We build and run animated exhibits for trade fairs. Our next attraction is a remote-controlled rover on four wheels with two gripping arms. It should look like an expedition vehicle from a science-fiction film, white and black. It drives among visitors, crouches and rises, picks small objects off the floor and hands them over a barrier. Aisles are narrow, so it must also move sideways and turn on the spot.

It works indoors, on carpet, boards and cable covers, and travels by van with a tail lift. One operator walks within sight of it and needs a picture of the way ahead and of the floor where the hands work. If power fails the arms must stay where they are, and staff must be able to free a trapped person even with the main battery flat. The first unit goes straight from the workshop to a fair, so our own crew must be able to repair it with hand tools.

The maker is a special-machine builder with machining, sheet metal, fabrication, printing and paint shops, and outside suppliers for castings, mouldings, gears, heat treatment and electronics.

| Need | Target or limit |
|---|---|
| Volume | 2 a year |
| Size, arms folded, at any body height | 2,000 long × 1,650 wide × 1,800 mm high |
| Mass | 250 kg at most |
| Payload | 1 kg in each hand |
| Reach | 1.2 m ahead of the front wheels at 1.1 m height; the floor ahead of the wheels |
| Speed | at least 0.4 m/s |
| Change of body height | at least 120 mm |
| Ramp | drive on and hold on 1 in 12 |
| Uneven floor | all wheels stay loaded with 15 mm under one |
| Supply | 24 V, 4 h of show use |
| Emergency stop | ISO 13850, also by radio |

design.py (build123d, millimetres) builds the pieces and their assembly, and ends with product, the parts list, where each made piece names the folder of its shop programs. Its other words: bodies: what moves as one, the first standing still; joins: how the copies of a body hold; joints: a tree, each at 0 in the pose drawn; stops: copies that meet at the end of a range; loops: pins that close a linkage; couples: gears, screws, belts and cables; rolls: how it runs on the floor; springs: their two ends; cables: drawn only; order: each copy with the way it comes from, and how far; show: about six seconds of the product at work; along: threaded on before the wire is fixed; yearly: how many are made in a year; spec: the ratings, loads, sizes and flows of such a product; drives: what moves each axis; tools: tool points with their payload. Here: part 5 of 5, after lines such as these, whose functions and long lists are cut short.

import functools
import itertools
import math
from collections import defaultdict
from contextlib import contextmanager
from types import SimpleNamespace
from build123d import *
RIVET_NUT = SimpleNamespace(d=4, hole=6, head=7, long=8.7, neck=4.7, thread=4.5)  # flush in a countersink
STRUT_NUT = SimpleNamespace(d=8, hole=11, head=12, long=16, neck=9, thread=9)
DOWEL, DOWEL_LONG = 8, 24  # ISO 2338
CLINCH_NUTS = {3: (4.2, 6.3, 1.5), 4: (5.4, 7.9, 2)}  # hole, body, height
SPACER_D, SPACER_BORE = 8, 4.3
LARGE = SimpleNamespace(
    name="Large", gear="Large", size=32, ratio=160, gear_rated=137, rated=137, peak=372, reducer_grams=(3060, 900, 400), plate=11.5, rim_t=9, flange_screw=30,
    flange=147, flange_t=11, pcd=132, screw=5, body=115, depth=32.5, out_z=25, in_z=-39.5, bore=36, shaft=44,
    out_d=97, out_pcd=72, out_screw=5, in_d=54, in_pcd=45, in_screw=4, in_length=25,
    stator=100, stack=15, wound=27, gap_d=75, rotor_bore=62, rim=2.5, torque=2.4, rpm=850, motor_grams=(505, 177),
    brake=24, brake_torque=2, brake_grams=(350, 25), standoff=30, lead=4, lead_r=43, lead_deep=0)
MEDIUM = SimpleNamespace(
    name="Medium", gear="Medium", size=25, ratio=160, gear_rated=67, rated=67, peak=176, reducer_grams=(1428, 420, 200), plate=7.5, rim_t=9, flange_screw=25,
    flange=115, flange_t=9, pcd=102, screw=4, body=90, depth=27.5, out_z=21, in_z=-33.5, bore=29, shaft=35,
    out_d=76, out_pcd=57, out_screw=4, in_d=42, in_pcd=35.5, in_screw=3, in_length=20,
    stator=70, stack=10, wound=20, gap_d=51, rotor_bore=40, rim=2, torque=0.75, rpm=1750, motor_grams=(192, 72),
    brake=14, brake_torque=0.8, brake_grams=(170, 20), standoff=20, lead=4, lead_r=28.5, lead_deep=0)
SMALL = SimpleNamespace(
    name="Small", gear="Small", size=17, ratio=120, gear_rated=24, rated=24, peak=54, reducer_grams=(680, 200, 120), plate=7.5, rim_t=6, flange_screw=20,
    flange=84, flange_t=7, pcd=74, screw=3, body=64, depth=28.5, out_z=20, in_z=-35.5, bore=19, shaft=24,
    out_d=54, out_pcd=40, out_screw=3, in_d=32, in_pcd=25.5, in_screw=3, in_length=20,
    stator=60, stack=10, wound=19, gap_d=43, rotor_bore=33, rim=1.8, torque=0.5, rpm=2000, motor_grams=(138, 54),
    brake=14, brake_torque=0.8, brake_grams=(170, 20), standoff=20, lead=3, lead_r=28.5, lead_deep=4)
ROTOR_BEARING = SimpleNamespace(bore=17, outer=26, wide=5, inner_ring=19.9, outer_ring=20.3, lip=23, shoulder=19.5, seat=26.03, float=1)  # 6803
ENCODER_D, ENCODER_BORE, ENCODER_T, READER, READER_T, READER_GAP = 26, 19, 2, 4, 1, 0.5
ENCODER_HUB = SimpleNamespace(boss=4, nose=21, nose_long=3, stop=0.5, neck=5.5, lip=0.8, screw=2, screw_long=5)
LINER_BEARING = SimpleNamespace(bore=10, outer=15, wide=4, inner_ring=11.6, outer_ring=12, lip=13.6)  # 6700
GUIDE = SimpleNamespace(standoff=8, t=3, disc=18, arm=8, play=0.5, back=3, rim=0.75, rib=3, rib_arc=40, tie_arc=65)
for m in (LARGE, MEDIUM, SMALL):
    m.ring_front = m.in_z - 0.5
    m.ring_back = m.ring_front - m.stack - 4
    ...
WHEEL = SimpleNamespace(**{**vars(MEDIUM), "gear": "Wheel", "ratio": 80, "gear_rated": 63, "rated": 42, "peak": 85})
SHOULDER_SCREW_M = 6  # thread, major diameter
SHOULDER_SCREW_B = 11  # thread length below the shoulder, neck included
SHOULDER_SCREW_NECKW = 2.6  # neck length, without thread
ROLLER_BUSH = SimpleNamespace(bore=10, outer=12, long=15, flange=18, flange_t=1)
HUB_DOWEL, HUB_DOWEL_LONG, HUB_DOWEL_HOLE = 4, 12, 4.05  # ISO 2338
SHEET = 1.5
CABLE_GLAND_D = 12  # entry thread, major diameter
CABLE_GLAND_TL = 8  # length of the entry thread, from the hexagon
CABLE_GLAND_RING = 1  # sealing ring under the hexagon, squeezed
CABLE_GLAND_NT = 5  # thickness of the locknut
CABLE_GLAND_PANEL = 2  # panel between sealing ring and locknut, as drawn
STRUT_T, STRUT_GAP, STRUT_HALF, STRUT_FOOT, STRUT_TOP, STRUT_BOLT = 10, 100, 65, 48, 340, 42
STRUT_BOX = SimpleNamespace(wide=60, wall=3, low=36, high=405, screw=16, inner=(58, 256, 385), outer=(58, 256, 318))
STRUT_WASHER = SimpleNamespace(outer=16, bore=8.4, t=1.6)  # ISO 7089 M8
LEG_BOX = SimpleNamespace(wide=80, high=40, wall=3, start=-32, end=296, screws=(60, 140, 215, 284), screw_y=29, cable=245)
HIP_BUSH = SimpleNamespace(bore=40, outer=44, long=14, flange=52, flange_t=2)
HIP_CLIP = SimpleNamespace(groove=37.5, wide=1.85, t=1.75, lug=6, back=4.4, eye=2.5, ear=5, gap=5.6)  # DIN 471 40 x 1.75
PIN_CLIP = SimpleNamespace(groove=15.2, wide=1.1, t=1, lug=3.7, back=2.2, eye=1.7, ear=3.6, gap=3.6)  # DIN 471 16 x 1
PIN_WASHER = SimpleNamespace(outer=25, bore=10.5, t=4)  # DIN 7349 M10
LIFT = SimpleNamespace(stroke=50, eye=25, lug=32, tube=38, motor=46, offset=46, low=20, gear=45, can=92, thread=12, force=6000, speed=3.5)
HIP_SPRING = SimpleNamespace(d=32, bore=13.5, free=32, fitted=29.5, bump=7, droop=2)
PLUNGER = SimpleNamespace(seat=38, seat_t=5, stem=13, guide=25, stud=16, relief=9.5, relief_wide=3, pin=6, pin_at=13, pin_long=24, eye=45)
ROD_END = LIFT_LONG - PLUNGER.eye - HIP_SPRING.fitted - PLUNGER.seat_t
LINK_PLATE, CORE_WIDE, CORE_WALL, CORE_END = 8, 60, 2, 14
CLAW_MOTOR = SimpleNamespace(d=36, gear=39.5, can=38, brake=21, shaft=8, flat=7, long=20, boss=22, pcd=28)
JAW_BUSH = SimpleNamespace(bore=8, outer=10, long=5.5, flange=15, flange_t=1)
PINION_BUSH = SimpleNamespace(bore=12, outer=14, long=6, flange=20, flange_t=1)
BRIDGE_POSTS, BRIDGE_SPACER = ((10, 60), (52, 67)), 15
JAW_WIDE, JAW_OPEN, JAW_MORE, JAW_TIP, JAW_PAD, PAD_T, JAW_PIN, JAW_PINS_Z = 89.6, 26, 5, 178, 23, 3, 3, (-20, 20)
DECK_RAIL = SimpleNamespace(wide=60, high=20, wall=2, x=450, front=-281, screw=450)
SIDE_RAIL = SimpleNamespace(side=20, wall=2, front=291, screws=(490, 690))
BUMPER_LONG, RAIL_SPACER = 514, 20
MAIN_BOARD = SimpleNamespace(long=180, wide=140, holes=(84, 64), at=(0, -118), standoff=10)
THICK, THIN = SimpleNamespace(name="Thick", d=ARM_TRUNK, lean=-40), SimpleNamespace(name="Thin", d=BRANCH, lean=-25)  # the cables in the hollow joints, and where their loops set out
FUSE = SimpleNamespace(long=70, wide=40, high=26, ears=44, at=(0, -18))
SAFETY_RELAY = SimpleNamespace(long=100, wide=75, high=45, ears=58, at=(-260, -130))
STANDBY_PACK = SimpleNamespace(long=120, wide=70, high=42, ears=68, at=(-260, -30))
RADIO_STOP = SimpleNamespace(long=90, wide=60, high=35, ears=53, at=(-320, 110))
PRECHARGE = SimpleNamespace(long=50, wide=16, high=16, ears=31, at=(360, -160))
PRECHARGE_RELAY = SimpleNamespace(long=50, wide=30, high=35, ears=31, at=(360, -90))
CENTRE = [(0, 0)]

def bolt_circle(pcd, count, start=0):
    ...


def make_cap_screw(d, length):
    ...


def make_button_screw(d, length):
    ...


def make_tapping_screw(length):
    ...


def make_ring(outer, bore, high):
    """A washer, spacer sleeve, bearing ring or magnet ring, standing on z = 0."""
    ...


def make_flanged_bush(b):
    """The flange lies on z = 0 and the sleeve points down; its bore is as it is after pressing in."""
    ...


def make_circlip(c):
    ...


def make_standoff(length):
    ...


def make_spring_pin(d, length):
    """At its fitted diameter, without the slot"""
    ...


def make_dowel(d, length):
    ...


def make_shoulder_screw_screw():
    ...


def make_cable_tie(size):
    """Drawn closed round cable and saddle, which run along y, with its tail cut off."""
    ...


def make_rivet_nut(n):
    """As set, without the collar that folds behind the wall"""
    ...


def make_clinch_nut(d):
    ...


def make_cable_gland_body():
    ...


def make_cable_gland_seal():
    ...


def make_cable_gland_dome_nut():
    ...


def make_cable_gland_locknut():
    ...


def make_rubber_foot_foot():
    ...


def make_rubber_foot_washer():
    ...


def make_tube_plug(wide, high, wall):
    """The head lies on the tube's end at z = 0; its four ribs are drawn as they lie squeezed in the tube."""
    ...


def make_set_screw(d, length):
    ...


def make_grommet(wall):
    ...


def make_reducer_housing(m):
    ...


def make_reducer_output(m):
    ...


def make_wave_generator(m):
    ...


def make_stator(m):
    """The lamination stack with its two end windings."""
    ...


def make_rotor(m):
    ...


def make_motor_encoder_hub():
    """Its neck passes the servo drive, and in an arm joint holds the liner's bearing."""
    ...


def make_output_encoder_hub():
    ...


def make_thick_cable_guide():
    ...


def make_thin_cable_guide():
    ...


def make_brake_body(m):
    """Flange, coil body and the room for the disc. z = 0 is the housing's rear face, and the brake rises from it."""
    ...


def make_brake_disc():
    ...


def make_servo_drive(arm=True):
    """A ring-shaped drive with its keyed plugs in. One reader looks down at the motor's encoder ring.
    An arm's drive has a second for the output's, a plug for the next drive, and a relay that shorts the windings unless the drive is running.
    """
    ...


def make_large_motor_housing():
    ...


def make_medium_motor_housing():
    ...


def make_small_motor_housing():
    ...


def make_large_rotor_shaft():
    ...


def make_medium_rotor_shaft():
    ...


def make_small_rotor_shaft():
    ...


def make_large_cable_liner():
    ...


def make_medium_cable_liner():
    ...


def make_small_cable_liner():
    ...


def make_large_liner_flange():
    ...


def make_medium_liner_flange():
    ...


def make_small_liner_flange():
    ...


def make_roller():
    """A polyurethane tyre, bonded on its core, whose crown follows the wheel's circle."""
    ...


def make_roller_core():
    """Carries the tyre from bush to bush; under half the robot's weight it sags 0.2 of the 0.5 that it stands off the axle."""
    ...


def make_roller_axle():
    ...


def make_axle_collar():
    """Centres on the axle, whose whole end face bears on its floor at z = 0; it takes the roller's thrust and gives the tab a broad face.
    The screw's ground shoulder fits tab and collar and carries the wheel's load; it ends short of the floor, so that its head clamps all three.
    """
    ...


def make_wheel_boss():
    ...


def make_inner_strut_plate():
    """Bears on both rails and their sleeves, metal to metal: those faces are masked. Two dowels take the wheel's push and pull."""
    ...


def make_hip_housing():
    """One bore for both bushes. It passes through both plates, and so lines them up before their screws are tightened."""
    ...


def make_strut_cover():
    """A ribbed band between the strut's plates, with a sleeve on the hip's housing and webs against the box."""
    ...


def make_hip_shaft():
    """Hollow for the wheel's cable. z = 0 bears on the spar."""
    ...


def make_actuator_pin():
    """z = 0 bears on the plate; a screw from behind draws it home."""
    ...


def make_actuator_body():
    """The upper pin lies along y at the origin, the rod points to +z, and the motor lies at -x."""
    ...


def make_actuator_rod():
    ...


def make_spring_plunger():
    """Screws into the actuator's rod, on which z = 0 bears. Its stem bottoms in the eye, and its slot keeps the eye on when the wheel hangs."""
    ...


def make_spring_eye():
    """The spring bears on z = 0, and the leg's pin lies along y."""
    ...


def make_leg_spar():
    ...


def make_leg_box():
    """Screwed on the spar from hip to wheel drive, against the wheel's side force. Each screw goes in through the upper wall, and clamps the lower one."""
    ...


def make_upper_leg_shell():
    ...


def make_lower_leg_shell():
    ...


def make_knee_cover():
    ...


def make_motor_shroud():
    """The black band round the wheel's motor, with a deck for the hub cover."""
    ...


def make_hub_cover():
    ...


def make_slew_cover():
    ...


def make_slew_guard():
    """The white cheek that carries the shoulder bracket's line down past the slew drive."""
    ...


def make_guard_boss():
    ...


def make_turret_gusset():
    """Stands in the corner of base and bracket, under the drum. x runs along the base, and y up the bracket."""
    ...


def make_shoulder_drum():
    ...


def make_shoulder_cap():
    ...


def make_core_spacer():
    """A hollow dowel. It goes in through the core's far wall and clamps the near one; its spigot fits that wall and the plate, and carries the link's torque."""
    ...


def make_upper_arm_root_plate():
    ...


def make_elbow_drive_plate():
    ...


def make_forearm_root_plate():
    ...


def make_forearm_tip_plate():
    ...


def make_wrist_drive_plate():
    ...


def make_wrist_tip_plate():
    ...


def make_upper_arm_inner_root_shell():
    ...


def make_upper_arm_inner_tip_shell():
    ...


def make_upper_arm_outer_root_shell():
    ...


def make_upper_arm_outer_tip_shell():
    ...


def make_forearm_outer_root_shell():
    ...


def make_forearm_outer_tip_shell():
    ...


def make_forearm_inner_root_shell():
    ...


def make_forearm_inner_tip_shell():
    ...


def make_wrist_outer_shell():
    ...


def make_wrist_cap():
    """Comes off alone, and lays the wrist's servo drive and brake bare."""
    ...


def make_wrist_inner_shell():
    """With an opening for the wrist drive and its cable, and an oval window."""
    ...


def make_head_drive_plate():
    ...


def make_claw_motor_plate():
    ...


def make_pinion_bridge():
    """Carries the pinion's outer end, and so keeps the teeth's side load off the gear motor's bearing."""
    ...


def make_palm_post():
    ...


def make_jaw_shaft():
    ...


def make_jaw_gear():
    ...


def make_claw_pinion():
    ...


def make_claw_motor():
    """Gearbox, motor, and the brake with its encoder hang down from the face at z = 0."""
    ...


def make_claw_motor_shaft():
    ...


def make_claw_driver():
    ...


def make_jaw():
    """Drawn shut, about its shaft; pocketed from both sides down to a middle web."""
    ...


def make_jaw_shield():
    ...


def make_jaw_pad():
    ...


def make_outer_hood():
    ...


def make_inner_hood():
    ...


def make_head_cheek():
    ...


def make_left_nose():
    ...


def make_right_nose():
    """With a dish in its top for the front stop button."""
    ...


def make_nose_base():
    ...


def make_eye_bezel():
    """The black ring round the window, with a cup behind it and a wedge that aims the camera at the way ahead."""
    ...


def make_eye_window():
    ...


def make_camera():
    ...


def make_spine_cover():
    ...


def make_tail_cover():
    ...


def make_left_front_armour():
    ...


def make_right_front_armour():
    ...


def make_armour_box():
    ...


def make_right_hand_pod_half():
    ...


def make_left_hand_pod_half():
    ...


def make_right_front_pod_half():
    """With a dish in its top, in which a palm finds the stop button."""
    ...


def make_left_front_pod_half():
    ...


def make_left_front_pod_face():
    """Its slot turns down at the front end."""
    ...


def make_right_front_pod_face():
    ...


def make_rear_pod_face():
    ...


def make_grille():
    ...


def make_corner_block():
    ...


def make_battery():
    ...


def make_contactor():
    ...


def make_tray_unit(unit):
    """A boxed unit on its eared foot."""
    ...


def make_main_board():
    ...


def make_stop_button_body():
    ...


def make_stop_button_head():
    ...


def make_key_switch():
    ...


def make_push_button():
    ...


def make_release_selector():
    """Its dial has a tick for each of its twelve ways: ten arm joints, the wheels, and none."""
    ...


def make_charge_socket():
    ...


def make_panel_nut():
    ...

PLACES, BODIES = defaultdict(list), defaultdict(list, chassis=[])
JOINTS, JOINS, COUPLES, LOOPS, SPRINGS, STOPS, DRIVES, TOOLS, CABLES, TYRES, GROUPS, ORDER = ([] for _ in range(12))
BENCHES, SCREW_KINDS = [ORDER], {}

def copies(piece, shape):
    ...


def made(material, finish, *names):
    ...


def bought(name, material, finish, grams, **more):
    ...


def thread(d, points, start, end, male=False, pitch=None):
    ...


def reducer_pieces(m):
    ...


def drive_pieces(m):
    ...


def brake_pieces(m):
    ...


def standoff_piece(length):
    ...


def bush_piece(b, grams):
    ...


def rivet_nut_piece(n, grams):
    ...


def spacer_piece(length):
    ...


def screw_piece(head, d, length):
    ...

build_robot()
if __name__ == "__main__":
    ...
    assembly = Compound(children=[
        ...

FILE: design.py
        *copies("Hip housing", make_hip_housing()),  # Hip housing
        *copies("Leg box", make_leg_box()),  # Leg box
        *copies("Turret gusset", make_turret_gusset()),  # Turret gusset
        *copies("Spring plunger", make_spring_plunger()),  # Spring plunger
        *copies("Spring eye", make_spring_eye()),  # Spring eye
        *copies("Wheel boss", make_wheel_boss()),  # Wheel boss
        *copies("Core spacer", make_core_spacer()),  # Core spacer
        *copies("Head drive plate", make_head_drive_plate()),  # Head drive plate
        *copies("Claw motor plate", make_claw_motor_plate()),  # Claw motor plate
        *copies("Pinion bridge", make_pinion_bridge()),  # Pinion bridge
        *copies("Palm post", make_palm_post()),  # Palm post
        *copies("Inner strut plate", make_inner_strut_plate()),  # Inner strut plate
        *copies("Hip shaft", make_hip_shaft()),  # Hip shaft
        *copies("Leg spar", make_leg_spar()),  # Leg spar
        *copies("Upper arm root plate", make_upper_arm_root_plate()),  # Upper arm root plate
        *copies("Elbow drive plate", make_elbow_drive_plate()),  # Elbow drive plate
        *copies("Forearm root plate", make_forearm_root_plate()),  # Forearm root plate
        *copies("Forearm tip plate", make_forearm_tip_plate()),  # Forearm tip plate
        *copies("Wrist drive plate", make_wrist_drive_plate()),  # Wrist drive plate
        *copies("Wrist tip plate", make_wrist_tip_plate()),  # Wrist tip plate
        *copies("Jaw gear", make_jaw_gear()),  # Jaw gear
        *copies("Roller axle", make_roller_axle()),  # Roller axle
        *copies("Axle collar", make_axle_collar()),  # Axle collar
        *copies("Actuator pin", make_actuator_pin()),  # Actuator pin
        *copies("Jaw shaft", make_jaw_shaft()),  # Jaw shaft
        *copies("Claw pinion", make_claw_pinion()),  # Claw pinion
        *copies("Roller", make_roller()),  # Roller
        *copies("Roller core", make_roller_core()),  # Roller core
        *copies("Jaw pad", make_jaw_pad()),  # Jaw pad
        *copies("Eye window", make_eye_window()),  # Eye window
        *copies("Main board", make_main_board()),  # Main board
        *copies("Upper leg shell", make_upper_leg_shell()),  # Upper leg shell
        *copies("Lower leg shell", make_lower_leg_shell()),  # Lower leg shell
        *copies("Knee cover", make_knee_cover()),  # Knee cover
        *copies("Hub cover", make_hub_cover()),  # Hub cover
        *copies("Slew guard", make_slew_guard()),  # Slew guard
        *copies("Shoulder cap", make_shoulder_cap()),  # Shoulder cap
        *copies("Upper arm inner root shell", make_upper_arm_inner_root_shell()),  # Upper arm inner root shell
        *copies("Upper arm inner tip shell", make_upper_arm_inner_tip_shell()),  # Upper arm inner tip shell
        *copies("Upper arm outer root shell", make_upper_arm_outer_root_shell()),  # Upper arm outer root shell
        *copies("Upper arm outer tip shell", make_upper_arm_outer_tip_shell()),  # Upper arm outer tip shell
        *copies("Forearm outer root shell", make_forearm_outer_root_shell()),  # Forearm outer root shell
        *copies("Forearm outer tip shell", make_forearm_outer_tip_shell()),  # Forearm outer tip shell
        *copies("Forearm inner root shell", make_forearm_inner_root_shell()),  # Forearm inner root shell
        *copies("Forearm inner tip shell", make_forearm_inner_tip_shell()),  # Forearm inner tip shell
        *copies("Wrist outer shell", make_wrist_outer_shell()),  # Wrist outer shell
        *copies("Wrist inner shell", make_wrist_inner_shell()),  # Wrist inner shell
        *copies("Wrist cap", make_wrist_cap()),  # Wrist cap
        *copies("Jaw shield", make_jaw_shield()),  # Jaw shield
        *copies("Head cheek", make_head_cheek()),  # Head cheek
        *copies("Left nose", make_left_nose()),  # Left nose
        *copies("Right nose", make_right_nose()),  # Right nose
        *copies("Spine cover", make_spine_cover()),  # Spine cover
        *copies("Tail cover", make_tail_cover()),  # Tail cover
        *copies("Left front armour", make_left_front_armour()),  # Left front armour
        *copies("Right front armour", make_right_front_armour()),  # Right front armour
        *copies("Armour box", make_armour_box()),  # Armour box
        *copies("Left front pod face", make_left_front_pod_face()),  # Left front pod face
        *copies("Right front pod face", make_right_front_pod_face()),  # Right front pod face
        *copies("Rear pod face", make_rear_pod_face()),  # Rear pod face
        *copies("Strut cover", make_strut_cover()),  # Strut cover
        *copies("Motor shroud", make_motor_shroud()),  # Motor shroud
        *copies("Slew cover", make_slew_cover()),  # Slew cover
        *copies("Guard boss", make_guard_boss()),  # Guard boss
        *copies("Shoulder drum", make_shoulder_drum()),  # Shoulder drum
        *copies("Jaw", make_jaw()),  # Jaw
        *copies("Outer hood", make_outer_hood()),  # Outer hood
        *copies("Inner hood", make_inner_hood()),  # Inner hood
        *copies("Nose base", make_nose_base()),  # Nose base
        *copies("Eye bezel", make_eye_bezel()),  # Eye bezel
        *copies("Right hand pod half", make_right_hand_pod_half()),  # Right hand pod half
        *copies("Left hand pod half", make_left_hand_pod_half()),  # Left hand pod half
        *copies("Right front pod half", make_right_front_pod_half()),  # Right front pod half
        *copies("Left front pod half", make_left_front_pod_half()),  # Left front pod half
        *copies("Grille", make_grille()),  # Grille
        *copies("Corner block", make_corner_block()),  # Corner block
        *copies("Large reducer housing", make_reducer_housing(LARGE)),  # Large reducer housing
        *copies("Large reducer output", make_reducer_output(LARGE)),  # Large reducer output
        *copies("Large wave generator", make_wave_generator(LARGE)),  # Large wave generator
        *copies("Large stator", make_stator(LARGE)),  # Large stator
        *copies("Large rotor", make_rotor(LARGE)),  # Large rotor
        *copies("Large motor housing", make_large_motor_housing()),  # Large motor housing
        *copies("Large rotor shaft", make_large_rotor_shaft()),  # Large rotor shaft

        *copies("Large cable liner", make_large_cable_liner()),  # Large cable liner
        *copies("Large liner flange", make_large_liner_flange()),  # Large liner flange
        *copies("Medium reducer housing", make_reducer_housing(MEDIUM)),  # Medium reducer housing
        *copies("Medium reducer output", make_reducer_output(MEDIUM)),  # Medium reducer output
        *copies("Medium wave generator", make_wave_generator(MEDIUM)),  # Medium wave generator
        *copies("Medium stator", make_stator(MEDIUM)),  # Medium stator
        *copies("Medium rotor", make_rotor(MEDIUM)),  # Medium rotor
        *copies("Medium motor housing", make_medium_motor_housing()),  # Medium motor housing
        *copies("Medium rotor shaft", make_medium_rotor_shaft()),  # Medium rotor shaft
        *copies("Medium cable liner", make_medium_cable_liner()),  # Medium cable liner
        *copies("Medium liner flange", make_medium_liner_flange()),  # Medium liner flange
        *copies("Small reducer housing", make_reducer_housing(SMALL)),  # Small reducer housing
        *copies("Small reducer output", make_reducer_output(SMALL)),  # Small reducer output
        *copies("Small wave generator", make_wave_generator(SMALL)),  # Small wave generator
        *copies("Small stator", make_stator(SMALL)),  # Small stator
        *copies("Small rotor", make_rotor(SMALL)),  # Small rotor
        *copies("Small motor housing", make_small_motor_housing()),  # Small motor housing
        *copies("Small rotor shaft", make_small_rotor_shaft()),  # Small rotor shaft
        *copies("Small cable liner", make_small_cable_liner()),  # Small cable liner
        *copies("Small liner flange", make_small_liner_flange()),  # Small liner flange
        *copies("Motor encoder hub", make_motor_encoder_hub()),  # Motor encoder hub
        *copies("Output encoder hub", make_output_encoder_hub()),  # Output encoder hub
        *copies("Thick cable guide", make_thick_cable_guide()),  # Thick cable guide
        *copies("Thin cable guide", make_thin_cable_guide()),  # Thin cable guide
        *copies("Wheel reducer housing", make_reducer_housing(WHEEL)),  # Wheel reducer housing
        *copies("Wheel reducer output", make_reducer_output(WHEEL)),  # Wheel reducer output
        *copies("Wheel wave generator", make_wave_generator(WHEEL)),  # Wheel wave generator
        *copies("Large brake body", make_brake_body(LARGE)),  # Large brake body
        *copies("Large brake disc", make_brake_disc()),  # Large brake disc
        *copies("Small brake body", make_brake_body(SMALL)),  # Small brake body
        *copies("Small brake disc", make_brake_disc()),  # Small brake disc
        *copies("Rotor bearing inner ring", make_ring(ROTOR_BEARING.inner_ring, ROTOR_BEARING.bore, ROTOR_BEARING.wide)),  # Rotor bearing inner ring
        *copies("Rotor bearing outer ring", make_ring(ROTOR_BEARING.outer, ROTOR_BEARING.outer_ring, ROTOR_BEARING.wide)),  # Rotor bearing outer ring
        *copies("Encoder ring", make_ring(ENCODER_D, ENCODER_BORE, ENCODER_T)),  # Encoder ring
        *copies("Output encoder ring", make_ring(ENCODER_D, ENCODER_BORE, ENCODER_T)),  # Output encoder ring
        *copies("Servo drive", make_servo_drive()),  # Servo drive
        *copies("Wheel servo drive", make_servo_drive(arm=False)),  # Wheel servo drive
        *copies("Actuator body", make_actuator_body()),  # Actuator body
        *copies("Actuator rod", make_actuator_rod()),  # Actuator rod
        *copies("Hip spring", make_ring(HIP_SPRING.d, HIP_SPRING.bore, HIP_SPRING.fitted)),  # Hip spring
        *copies("Claw motor", make_claw_motor()),  # Claw motor
        *copies("Claw motor shaft", make_claw_motor_shaft()),  # Claw motor shaft
        *copies("Claw driver", make_claw_driver()),  # Claw driver
        *copies("Camera", make_camera()),  # Camera
        *copies("Battery", make_battery()),  # Battery
        *copies("Contactor", make_contactor()),  # Contactor
        *copies("Fuse holder", make_tray_unit(FUSE)),  # Fuse holder
        *copies("Safety relay", make_tray_unit(SAFETY_RELAY)),  # Safety relay
        *copies("Standby pack", make_tray_unit(STANDBY_PACK)),  # Standby pack
        *copies("Radio stop", make_tray_unit(RADIO_STOP)),  # Radio stop
        *copies("Precharge resistor", make_tray_unit(PRECHARGE)),  # Precharge resistor
        *copies("Precharge relay", make_tray_unit(PRECHARGE_RELAY)),  # Precharge relay
        *copies("Stop button body", make_stop_button_body()),  # Stop button body
        *copies("Stop button head", make_stop_button_head()),  # Stop button head
        *copies("Key switch", make_key_switch()),  # Key switch
        *copies("Charge socket", make_charge_socket()),  # Charge socket
        *copies("Reset button", make_push_button()),  # Reset button
        *copies("Release button", make_push_button()),  # Release button
        *copies("Release selector", make_release_selector()),  # Release selector
        *copies("Panel nut", make_panel_nut()),  # Panel nut
        *copies("Grommet", make_grommet(SHEET)),  # Grommet
        *copies("Core grommet", make_grommet(CORE_WALL)),  # Core grommet
        *copies("Box grommet", make_grommet(LEG_BOX.wall)),  # Box grommet
        *copies("Cable gland body", make_cable_gland_body()),  # Cable gland body
        *copies("Cable gland seal", make_cable_gland_seal()),  # Cable gland seal
        *copies("Cable gland dome nut", make_cable_gland_dome_nut()),  # Cable gland dome nut
        *copies("Cable gland locknut", make_cable_gland_locknut()),  # Cable gland locknut
        *copies("Battery stop", make_rubber_foot_foot()),  # Battery stop
        *copies("Battery stop washer", make_rubber_foot_washer()),  # Battery stop washer
        *copies("Square tube plug", make_tube_plug(SIDE_RAIL.side, SIDE_RAIL.side, SIDE_RAIL.wall)),  # Square tube plug
        *copies("Flat tube plug", make_tube_plug(DECK_RAIL.wide, DECK_RAIL.high, DECK_RAIL.wall)),  # Flat tube plug
        *copies("Strut plug", make_tube_plug(STRUT_BOX.wide, STRUT_GAP, STRUT_BOX.wall)),  # Strut plug
        *copies("Rivet nut", make_rivet_nut(RIVET_NUT)),  # Rivet nut
        *copies("Strut rivet nut", make_rivet_nut(STRUT_NUT)),  # Strut rivet nut
        *copies("Clinch nut M3", make_clinch_nut(3)),  # Clinch nut M3
        *copies("Clinch nut M4", make_clinch_nut(4)),  # Clinch nut M4
        *copies("Roller bush", make_flanged_bush(ROLLER_BUSH)),  # Roller bush
        *copies("Hip bush", make_flanged_bush(HIP_BUSH)),  # Hip bush
        *copies("Pinion bush", make_flanged_bush(PINION_BUSH)),  # Pinion bush
        *copies("Jaw bush", make_flanged_bush(JAW_BUSH)),  # Jaw bush
        *copies("Liner bearing inner ring", make_ring(LINER_BEARING.inner_ring, LINER_BEARING.bore, LINER_BEARING.wide)),  # Liner bearing inner ring
        *copies("Liner bearing outer ring", make_ring(LINER_BEARING.outer, LINER_BEARING.outer_ring, LINER_BEARING.wide)),  # Liner bearing outer ring
        *copies("Strut washer", make_ring(STRUT_WASHER.outer, STRUT_WASHER.bore, STRUT_WASHER.t)),  # Strut washer
        *copies("Thick cable tie", make_cable_tie(THICK)),  # Thick cable tie
        *copies("Thin cable tie", make_cable_tie(THIN)),  # Thin cable tie
        *copies("Hip circlip", make_circlip(HIP_CLIP)),  # Hip circlip
        *copies("Pin circlip", make_circlip(PIN_CLIP)),  # Pin circlip
        *copies("Spring pin", make_spring_pin(JAW_PIN, 20)),  # Spring pin
        *copies("Keeper pin", make_spring_pin(PLUNGER.pin, PLUNGER.pin_long)),  # Keeper pin
        *copies("Dowel", make_dowel(DOWEL, DOWEL_LONG)),  # Dowel
        *copies("Hub dowel", make_dowel(HUB_DOWEL, HUB_DOWEL_LONG)),  # Hub dowel
        *copies("Set screw", make_set_screw(4, 5)),  # Set screw
        *copies("Hub set screw", make_set_screw(ENCODER_HUB.screw, ENCODER_HUB.screw_long)),  # Hub set screw
        *copies("Shoulder screw", make_shoulder_screw_screw()),  # Shoulder screw
        *copies("Heavy washer", make_ring(PIN_WASHER.outer, PIN_WASHER.bore, PIN_WASHER.t)),  # Heavy washer
        *copies("Spacer", make_ring(SPACER_D, SPACER_BORE, RAIL_SPACER)),  # Spacer
        *copies("Bridge spacer", make_ring(SPACER_D, SPACER_BORE, BRIDGE_SPACER)),  # Bridge spacer
        *copies("Standoff 8", make_standoff(8)),  # Standoff 8
        *copies("Standoff 10", make_standoff(10)),  # Standoff 10
        *copies("Standoff 20", make_standoff(20)),  # Standoff 20
        *copies("Standoff 30", make_standoff(30)),  # Standoff 30
        *copies("Button screw M4x10", make_button_screw(4, 10)),  # Button screw M4x10
        *copies("Button screw M3x6", make_button_screw(3, 6)),  # Button screw M3x6
        *copies("Button screw M4x12", make_button_screw(4, 12)),  # Button screw M4x12
        *copies("Tapping screw 3.5x13", make_tapping_screw(13)),  # Tapping screw 3.5x13
        *copies("Button screw M8x25", make_button_screw(8, 25)),  # Button screw M8x25
        *copies("Cap screw M8x55", make_cap_screw(8, 55)),  # Cap screw M8x55
        *copies("Cap screw M8x30", make_cap_screw(8, 30)),  # Cap screw M8x30
        *copies("Button screw M3x20", make_button_screw(3, 20)),  # Button screw M3x20
        *copies("Cap screw M4x25", make_cap_screw(4, 25)),  # Cap screw M4x25
        *copies("Cap screw M4x20", make_cap_screw(4, 20)),  # Cap screw M4x20
        *copies("Cap screw M5x20", make_cap_screw(5, 20)),  # Cap screw M5x20
        *copies("Button screw M3x8", make_button_screw(3, 8)),  # Button screw M3x8
        *copies("Cap screw M4x35", make_cap_screw(4, 35)),  # Cap screw M4x35
        *copies("Button screw M4x16", make_button_screw(4, 16)),  # Button screw M4x16
        *copies("Tapping screw 3.5x16", make_tapping_screw(16)),  # Tapping screw 3.5x16
        *copies("Button screw M6x25", make_button_screw(6, 25)),  # Button screw M6x25
        *copies("Cap screw M4x12", make_cap_screw(4, 12)),  # Cap screw M4x12
        *copies("Button screw M4x25", make_button_screw(4, 25)),  # Button screw M4x25
        *copies("Cap screw M5x30", make_cap_screw(5, 30)),  # Cap screw M5x30
        *copies("Cap screw M5x70", make_cap_screw(5, 70)),  # Cap screw M5x70
        *copies("Cap screw M5x14", make_cap_screw(5, 14)),  # Cap screw M5x14
        *copies("Cap screw M3x12", make_cap_screw(3, 12)),  # Cap screw M3x12
        *copies("Cap screw M3x20", make_cap_screw(3, 20)),  # Cap screw M3x20
        *copies("Cap screw M3x10", make_cap_screw(3, 10)),  # Cap screw M3x10
        *copies("Cap screw M8x35", make_cap_screw(8, 35)),  # Cap screw M8x35
        *copies("Cap screw M6x14", make_cap_screw(6, 14)),  # Cap screw M6x14
        *copies("Cap screw M10x20", make_cap_screw(10, 20)),  # Cap screw M10x20
    ])

WHITE, BLACK = "#e8e9e6 paint", "#1b1c1e paint"
ACTUATOR = f"electric linear actuator 24 V, {LIFT.force} N, {LIFT.speed} mm/s, 3 A, stroke {LIFT.stroke}, self-locking, rod end M12, with end switches and potentiometer"
GEAR_MOTOR = "planetary gear motor 36 mm, 24 V, 25 rpm, 3 N m, with spring-applied brake and encoder, side leads"
SERVO = "ring servo drive 24 V 15 A with CAN, safe torque off, brake output with monitored release input"
ENCODER, TAIL_BEARING = f"magnetic encoder ring {ENCODER_D}, bore {ENCODER_BORE}, absolute 17 bit", "thin section ball bearing 6700-2RS, 10 x 15 x 4"
STOP_BUTTON = "emergency stop button 22 mm, 40 mm head, twist release, 2 NC, one-piece body"
CABLE_GLAND, RUBBER_FOOT = "cable gland M12 x 1.5, cable 3.5 to 7 mm, nylon, IP68", "rubber foot 20 x 15, screw hole M4, 9 kg"
PANEL_THREAD = thread(22, CENTRE, -0.5, -13, True, 1.5)

product = {
    "name": "Two-armed mecanum rover",
    "yearly": 2,
    "pieces": {
        **made("mild steel S235", BLACK, "Upper rail", "Lower rail", "Cross member", "Slew beam", "Deck beam", "Frame post", "Crush sleeve", "Tapped sleeve"),
        **made("aluminium 5052-H32", BLACK, "Side panel", "Front side panel", "Rear side panel", "Front panel", "Rear panel", "Belly panel", "Deck panel"),
        **made("aluminium 5052-H32", WHITE, "Right wheel plate", "Left wheel plate"),
        **made("aluminium 5052-H32", "aluminium", "Electrics tray", "Battery strap"),
        **made("aluminium 6063-T6", WHITE, "Deck rail", "Side rail"),
        **made("aluminium 6063-T6", BLACK, "Bumper", "Strut box"),
        **made("aluminium 6063-T6", "aluminium", "Upper arm core", "Forearm core", "Wrist core", "Leg box"),
        **made("aluminium 6061-T6", BLACK, "Outer strut plate", "Slew plate", "Turret base", "Turret gusset", "Wheel hub", "Wheel cap"),
        **made("aluminium 6061-T6", WHITE, "Shoulder bracket"),
        **made("aluminium 6061-T6", "aluminium", "Hip housing", "Roller core", "Wheel boss", "Core spacer", "Head drive plate", "Claw motor plate", "Pinion bridge", "Palm post"),
        **made("aluminium 7075-T6", BLACK, "Inner strut plate"),
        **made("aluminium 7075-T6", "aluminium", "Hip shaft", "Leg spar", "Upper arm root plate", "Elbow drive plate", "Forearm root plate", "Forearm tip plate",
               "Wrist drive plate", "Wrist tip plate", "Jaw gear", "Motor encoder hub", "Output encoder hub"),
        **made("steel C45", "blackened steel", "Roller axle", "Axle collar", "Jaw shaft", "Claw pinion", "Spring plunger"),
        **made("alloy steel 42CrMo4", "blackened steel", "Actuator pin"),
        **made("phosphor bronze", BLACK, "Spring eye"),
        **made("TPU", "#202124 plastic", "Roller"),
        **made("rubber", "black rubber", "Jaw pad"),
        **made("acrylic", "#15171c plastic", "Eye window"),
        **made("FR4", "green", "Main board"),
        **made("PA12", WHITE, "Upper leg shell", "Lower leg shell", "Knee cover", "Hub cover", "Slew guard", "Shoulder cap", "Upper arm inner root shell", "Upper arm inner tip shell",
               "Upper arm outer root shell", "Upper arm outer tip shell", "Forearm outer root shell", "Forearm outer tip shell", "Forearm inner root shell", "Forearm inner tip shell",
               "Wrist outer shell", "Wrist inner shell", "Wrist cap", "Jaw shield", "Head cheek", "Left nose", "Right nose", "Spine cover", "Tail cover", "Left front armour", "Right front armour",
               "Armour box", "Left front pod face", "Right front pod face", "Rear pod face"),
        **made("PA12", BLACK, "Strut cover", "Motor shroud", "Slew cover", "Guard boss", "Shoulder drum", "Jaw", "Outer hood", "Inner hood", "Nose base", "Eye bezel",
               "Right hand pod half", "Left hand pod half", "Right front pod half", "Left front pod half", "Grille", "Corner block"),
        **made("PA12", "grey plastic", "Thick cable guide", "Thin cable guide"),
        **drive_pieces(LARGE), **drive_pieces(MEDIUM), **drive_pieces(SMALL), **reducer_pieces(WHEEL), **brake_pieces(LARGE), **brake_pieces(SMALL),
        "Rotor bearing inner ring": {"bought": "BEARING 6803"},
        "Rotor bearing outer ring": {"bought": "BEARING 6803"},
        "Liner bearing inner ring": bought(TAIL_BEARING, "bearing steel", "bright steel", 0.7),
        "Liner bearing outer ring": bought(TAIL_BEARING, "bearing steel", "bright steel", 1.2),
        "Encoder ring": bought(ENCODER, "steel with bonded ferrite", "dark grey", 3.5),
        "Output encoder ring": bought(ENCODER, "steel with bonded ferrite", "dark grey", 3.5),
        "Servo drive": bought(f"{SERVO}, two encoder readers, a 30 A way through, and a normally closed relay that shorts the motor's phases", "FR4", "green", 38),
        "Wheel servo drive": bought(f"{SERVO} and an encoder reader", "FR4", "green", 28),
        "Actuator body": bought(ACTUATOR, "aluminium and steel", BLACK, 1290),
        "Actuator rod": bought(ACTUATOR, "stainless steel", "chrome", 330, threads=thread(LIFT.thread, CENTRE, ROD_END, ROD_END - PLUNGER.stud - 4)),
        "Hip spring": bought(f"elastomer compression spring ISO 10069, {HIP_SPRING.d} x {HIP_SPRING.bore} x {HIP_SPRING.free} free, polyurethane 90 Shore A, 470 N/mm", "TPU", "black rubber", 26),
        "Claw motor": bought(GEAR_MOTOR, "steel and zinc", "steel", 395, threads=thread(3, bolt_circle(CLAW_MOTOR.pcd, 4, 45), 0, -7)),
        "Claw motor shaft": bought(GEAR_MOTOR, "steel C45", "steel", 11),
        "Claw driver": bought("dc motor driver 24 V 3 A with CAN, current limit, encoder input and brake output", "FR4 in plastic", "black plastic", 15),
        "Camera": bought("serial camera module 5 V, wide-angle M12 lens", "FR4 and glass", "black plastic", 30),
        "Battery": bought("lithium-ion pack 24 V 40 Ah, 80 A, with protection and thermistor", "cells in a plastic case", "blue plastic", 6400),
        "Contactor": bought("dc contactor 100 A with mirror contact, coil 24 V with diode", "copper and plastic", "black plastic", 190),
        "Fuse holder": bought("fuse holder with 80 A strip fuse, a fused 5 A tap and a fused 10 A charge way with blocking diode", "copper and plastic", "black plastic", 110),
        "Safety relay": bought("two-channel emergency stop relay 24 V with monitored reset and contactor feedback", "FR4 in plastic", "yellow plastic", 180),
        "Standby pack": bought("dc standby supply 24 V 5 A, 2 Ah, with its own cells, charger, protection and thermistor", "cells in a plastic case", "blue plastic", 380),
        "Radio stop": bought("radio emergency stop receiver 24 V, two safety contacts", "FR4 in plastic", "yellow plastic", 130),
        "Precharge resistor": bought("aluminium-clad resistor 4.7 ohm 50 W with thermal fuse 130 C 10 A", "aluminium", "aluminium", 33),
        "Precharge relay": bought("one-shot time relay, coil 24 V, closes for 0.5 s when fed, 1 NO, 30 V dc 10 A", "copper and plastic", "black plastic", 45),
        "Stop button body": bought(STOP_BUTTON, "pa6", "yellow plastic", 42, threads=PANEL_THREAD),
        "Stop button head": bought(STOP_BUTTON, "pa6", "red plastic", 14),
        "Key switch": bought("panel key switch 22 mm, 3 positions, maintained, 2 NO, key free in the middle only", "pa6 and zinc", "chrome", 80, threads=PANEL_THREAD),
        "Charge socket": bought("keyed charge socket 22 mm, 2 shrouded poles, 10 A, with interlock contact", "pa6 and brass", "black plastic", 35, threads=PANEL_THREAD),
        "Reset button": bought("push button 22 mm, momentary, 1 NO, blue", "pa6", "blue plastic", 30, threads=PANEL_THREAD),
        "Release button": bought("push button 22 mm, momentary, 1 NO, 6 A, black", "pa6", "black plastic", 30, threads=PANEL_THREAD),
        "Release selector": bought("rotary step switch 22 mm, 12 positions, 1 pole, break before make, 24 V 6 A", "pa6", "black plastic", 75, threads=PANEL_THREAD),
        "Panel nut": bought("panel nut M22 x 1.5", "pa6", "grey plastic", 4, threads=thread(22, CENTRE, 0, 6, pitch=1.5)),
        "Grommet": bought("soft rubber grommet 16 x 10, 1.5 mm panel", "rubber", "black rubber", 1.4),
        "Core grommet": bought("soft rubber grommet 16 x 10, 2 mm panel", "rubber", "black rubber", 1.5),
        "Box grommet": bought("soft rubber grommet 16 x 10, 3 mm panel", "rubber", "black rubber", 1.6),
        "Cable gland body": bought(CABLE_GLAND, "pa6", "black plastic", 2, threads=thread(CABLE_GLAND_D, CENTRE, CABLE_GLAND_RING, CABLE_GLAND_RING - CABLE_GLAND_TL, True, 1.5)),
        "Cable gland seal": bought(CABLE_GLAND, "rubber", "black rubber", 0.6),
        "Cable gland dome nut": bought(CABLE_GLAND, "pa6", "black plastic", 1.3),
        "Cable gland locknut": bought(CABLE_GLAND, "pa6", "black plastic", 1, threads=thread(CABLE_GLAND_D, CENTRE, -CABLE_GLAND_PANEL, -CABLE_GLAND_PANEL - CABLE_GLAND_NT, pitch=1.5)),
        "Battery stop": bought(RUBBER_FOOT, "rubber", "black rubber", 4.19),
        "Battery stop washer": bought(RUBBER_FOOT, "zinc steel", "zinc steel", 0.58),
        "Square tube plug": bought("tube end plug or cap, plug for tube 20 x 20 x 1-2", "polyethylene", "white plastic", 1.8),
        "Flat tube plug": bought("tube end plug or cap, plug for tube 60 x 20 x 1-2.5", "polyethylene", "black plastic", 5),
        "Strut plug": bought("tube end plug or cap, plug for tube 100 x 60 x 1.5-3.5", "polyethylene", "black plastic", 22),
        "Rivet nut": rivet_nut_piece(RIVET_NUT, 1.1),
        "Strut rivet nut": rivet_nut_piece(STRUT_NUT, 5),
        **{f"Clinch nut M{d}": {"bought": f"CLINCH M{d}"} for d in CLINCH_NUTS},
        "Roller bush": bush_piece(ROLLER_BUSH, 1),
        "Hip bush": bush_piece(HIP_BUSH, 7),
        "Pinion bush": bush_piece(PINION_BUSH, 0.6),
        "Jaw bush": bush_piece(JAW_BUSH, 0.4),
        "Strut washer": {"bought": "ISO7089 M8"},
        "Shoulder screw": bought("shoulder screw 8 x 10, M6, ISO 7379, 12.9", "alloy steel 12.9", "blackened steel", 11.1, threads=thread(SHOULDER_SCREW_M, CENTRE, -SHOULDER_SCREW_NECKW, -SHOULDER_SCREW_B, True)),
        **{f"{size.name} cable tie": bought("cable tie 2.5 x 100, nylon, 80 N", "pa66", "natural white nylon", 0.3, flexible=True) for size in (THICK, THIN)},
        "Hip circlip": bought("shaft circlip DIN 471 40 x 1.75, groove 37.5 x 1.85", "spring steel", "blackened spring steel", 6, flexible=True),
        "Pin circlip": bought("shaft circlip DIN 471 16 x 1, groove 15.2 x 1.1", "spring steel", "blackened spring steel", 0.7, flexible=True),
        "Spring pin": bought("slotted spring pin ISO 8752 3 x 20, heavy duty, 6.32 kN", "spring steel", "oiled spring steel", 0.7, flexible=True),
        "Keeper pin": bought("slotted spring pin ISO 8752 6 x 24, heavy duty, 26 kN", "spring steel", "oiled spring steel", 3.3),
        "Dowel": {"bought": f"ISO2338 {DOWEL}x{DOWEL_LONG}"},
        "Hub dowel": {"bought": f"ISO2338 {HUB_DOWEL}x{HUB_DOWEL_LONG}"},
        "Set screw": {"bought": "ISO4026 M4x5"},
        "Hub set screw": {"bought": f"ISO4026 M{ENCODER_HUB.screw}x{ENCODER_HUB.screw_long}"},
        "Heavy washer": bought("heavy washer DIN 7349 M10, 25 x 4, zinc steel", "steel", "zinc steel", 13),
        "Spacer": spacer_piece(RAIL_SPACER),
        "Bridge spacer": spacer_piece(BRIDGE_SPACER),
        **{f"Standoff {length}": standoff_piece(length) for length in (GUIDE.standoff, MAIN_BOARD.standoff, MEDIUM.standoff, LARGE.standoff)},
        **{piece: screw_piece(*kind) for piece, kind in SCREW_KINDS.items()},
    },
    "bodies": dict(BODIES),
    # Every metric screw in wheels, legs and arms is set with medium thread locker. "glue" on a metal seat is retaining compound.
    "joins": JOINS,
    # The arms' ranges are each joint's own; the controller keeps the claws and links clear of the body and of each other.
    "joints": JOINTS,
    "loops": LOOPS,
    "springs": SPRINGS,
    "stops": STOPS,
    "couples": COUPLES,
    "drives": DRIVES,
    "tools": TOOLS,
    "rolls": {"along": [0, -1, 0], "wheels": TYRES},
    # Supply rails
    #   24 V, 80 A, in 10 mm2: battery, strip fuse, two contactors in series, main board. All drives at rated torque take 53 A. Their peaks would add up
    #     to 116 A, so the controller shares out the pack's 80 A: both arms may be at peak while the wheels stand, or all wheels with the arms at rated.
    #   Precharge, 5 A: relay, resistor and thermal fuse in series across the second contactor. The safety relay feeds that relay, which closes for
    #     0.5 s after a reset and never during a stop. The bus (8 mF) rises in 0.15 s, and only then does the controller let the second contactor close;
    #     on a shorted bus the resistor takes 61 J.
    #   24 V standby, 5 A: fused tap, standby pack, key switch (release, off, run). At run it feeds safety relay, radio stop, controller, and the drives'
    #     logic and encoders.
    #   Stop: five stop buttons (two at the rear, one on each flank and one on the nose, each of these three with a plug behind it), the radio stop and the charge socket's interlock, all in
    #     series, open the safety relay. It drops both contactors, the precharge relay and both torque-off lines, which close every brake at once and tell
    #     the controller. Only the reset button, with both contactors seen open, starts it again.
    #   Brake release: standby pack, key at release, hold-to-run button, selector, and one core to one arm joint's brake (0.4 A) or to the wheels' (1.6 A).
    #     Each arm drive's relay then shorts its motor, with no need of power: the level, loaded arm sinks at about 3 degrees a second at the shoulder,
    #     7 at the elbow or wrist. A drive that finds its release core live while the key is at run tells the controller, which stops.
    #   24 V with CAN, six branches fused on the main board, in PTFE cores. One cable to each wheel's servo drive through the hip shaft: 7.1 A rated, 14 A
    #     peak, fuse 15 A, Mega-Fit plug of 23 A, 1.5 mm2. One up each arm from servo drive to servo drive (slew, shoulder, elbow, wrist, head) through the
    #     hollow joints, on to the claw driver: 12 A rated, 30 A for the seconds of all peaks, fuse 25 A, Mini-Fit Sr plug of 50 A, 2.5 mm2 (1.5 mm2 and
    #     7 A beyond the elbow). Thin cores on a Micro-Fit plug of their own carry standby, two torque-off lines, the CAN pair and each brake's release.
    #   Each servo drive feeds its motor (red: 3 x 1 mm2 for 15 A peak; 3 x 0.5 mm2 for the small motors' 7 A) and its brake (blue, 0.4 A), and reads the
    #     motor's encoder ring and, in the arms, the output's, which is absolute over the joint's range. The 48 V motors run on 24 V at half their speed.
    #   24 V, 3 A each: four H-bridges on the main board (0.2 ohm, 1.8 W, limit 3.3 A), each behind a 4 A fuse, one cable to each hip actuator;
    #     the hips move only at a standstill. The claw driver feeds the claw motor (1 A) and its brake, and reads its encoder, through one cable.
    #   5 V, 1 A: step-down converter on the standby rail, for both cameras (a cable each) and the 3.3 V, 0.5 A rail of controller and CAN transceiver.
    #   Charge, 10 A: socket, fuse and blocking diode in the fuse holder, battery.
    "cables": CABLES,
    "order": GROUPS + ORDER,
    "show": [
        {"move": {"roll": 500, "left shoulder": 35, "left elbow": -30, "left wrist": -45, "left head": -60, "right slew": 20, "right elbow": 25}, "seconds": 2.5},
        {"move": {"left slew": 25, "left claw": -JAW_OPEN, "right shoulder": 30, "right wrist": 45, "right head": -50, "right claw": -JAW_OPEN}, "seconds": 2},
        {"move": {"rear left lift": -10, "rear left spring": 0, "left slew": 0, "left shoulder": 10, "right slew": 0}, "seconds": 2},
    ],
    "spec": {"grams": 181000, "volts": 24, "run_hours": 4},
}
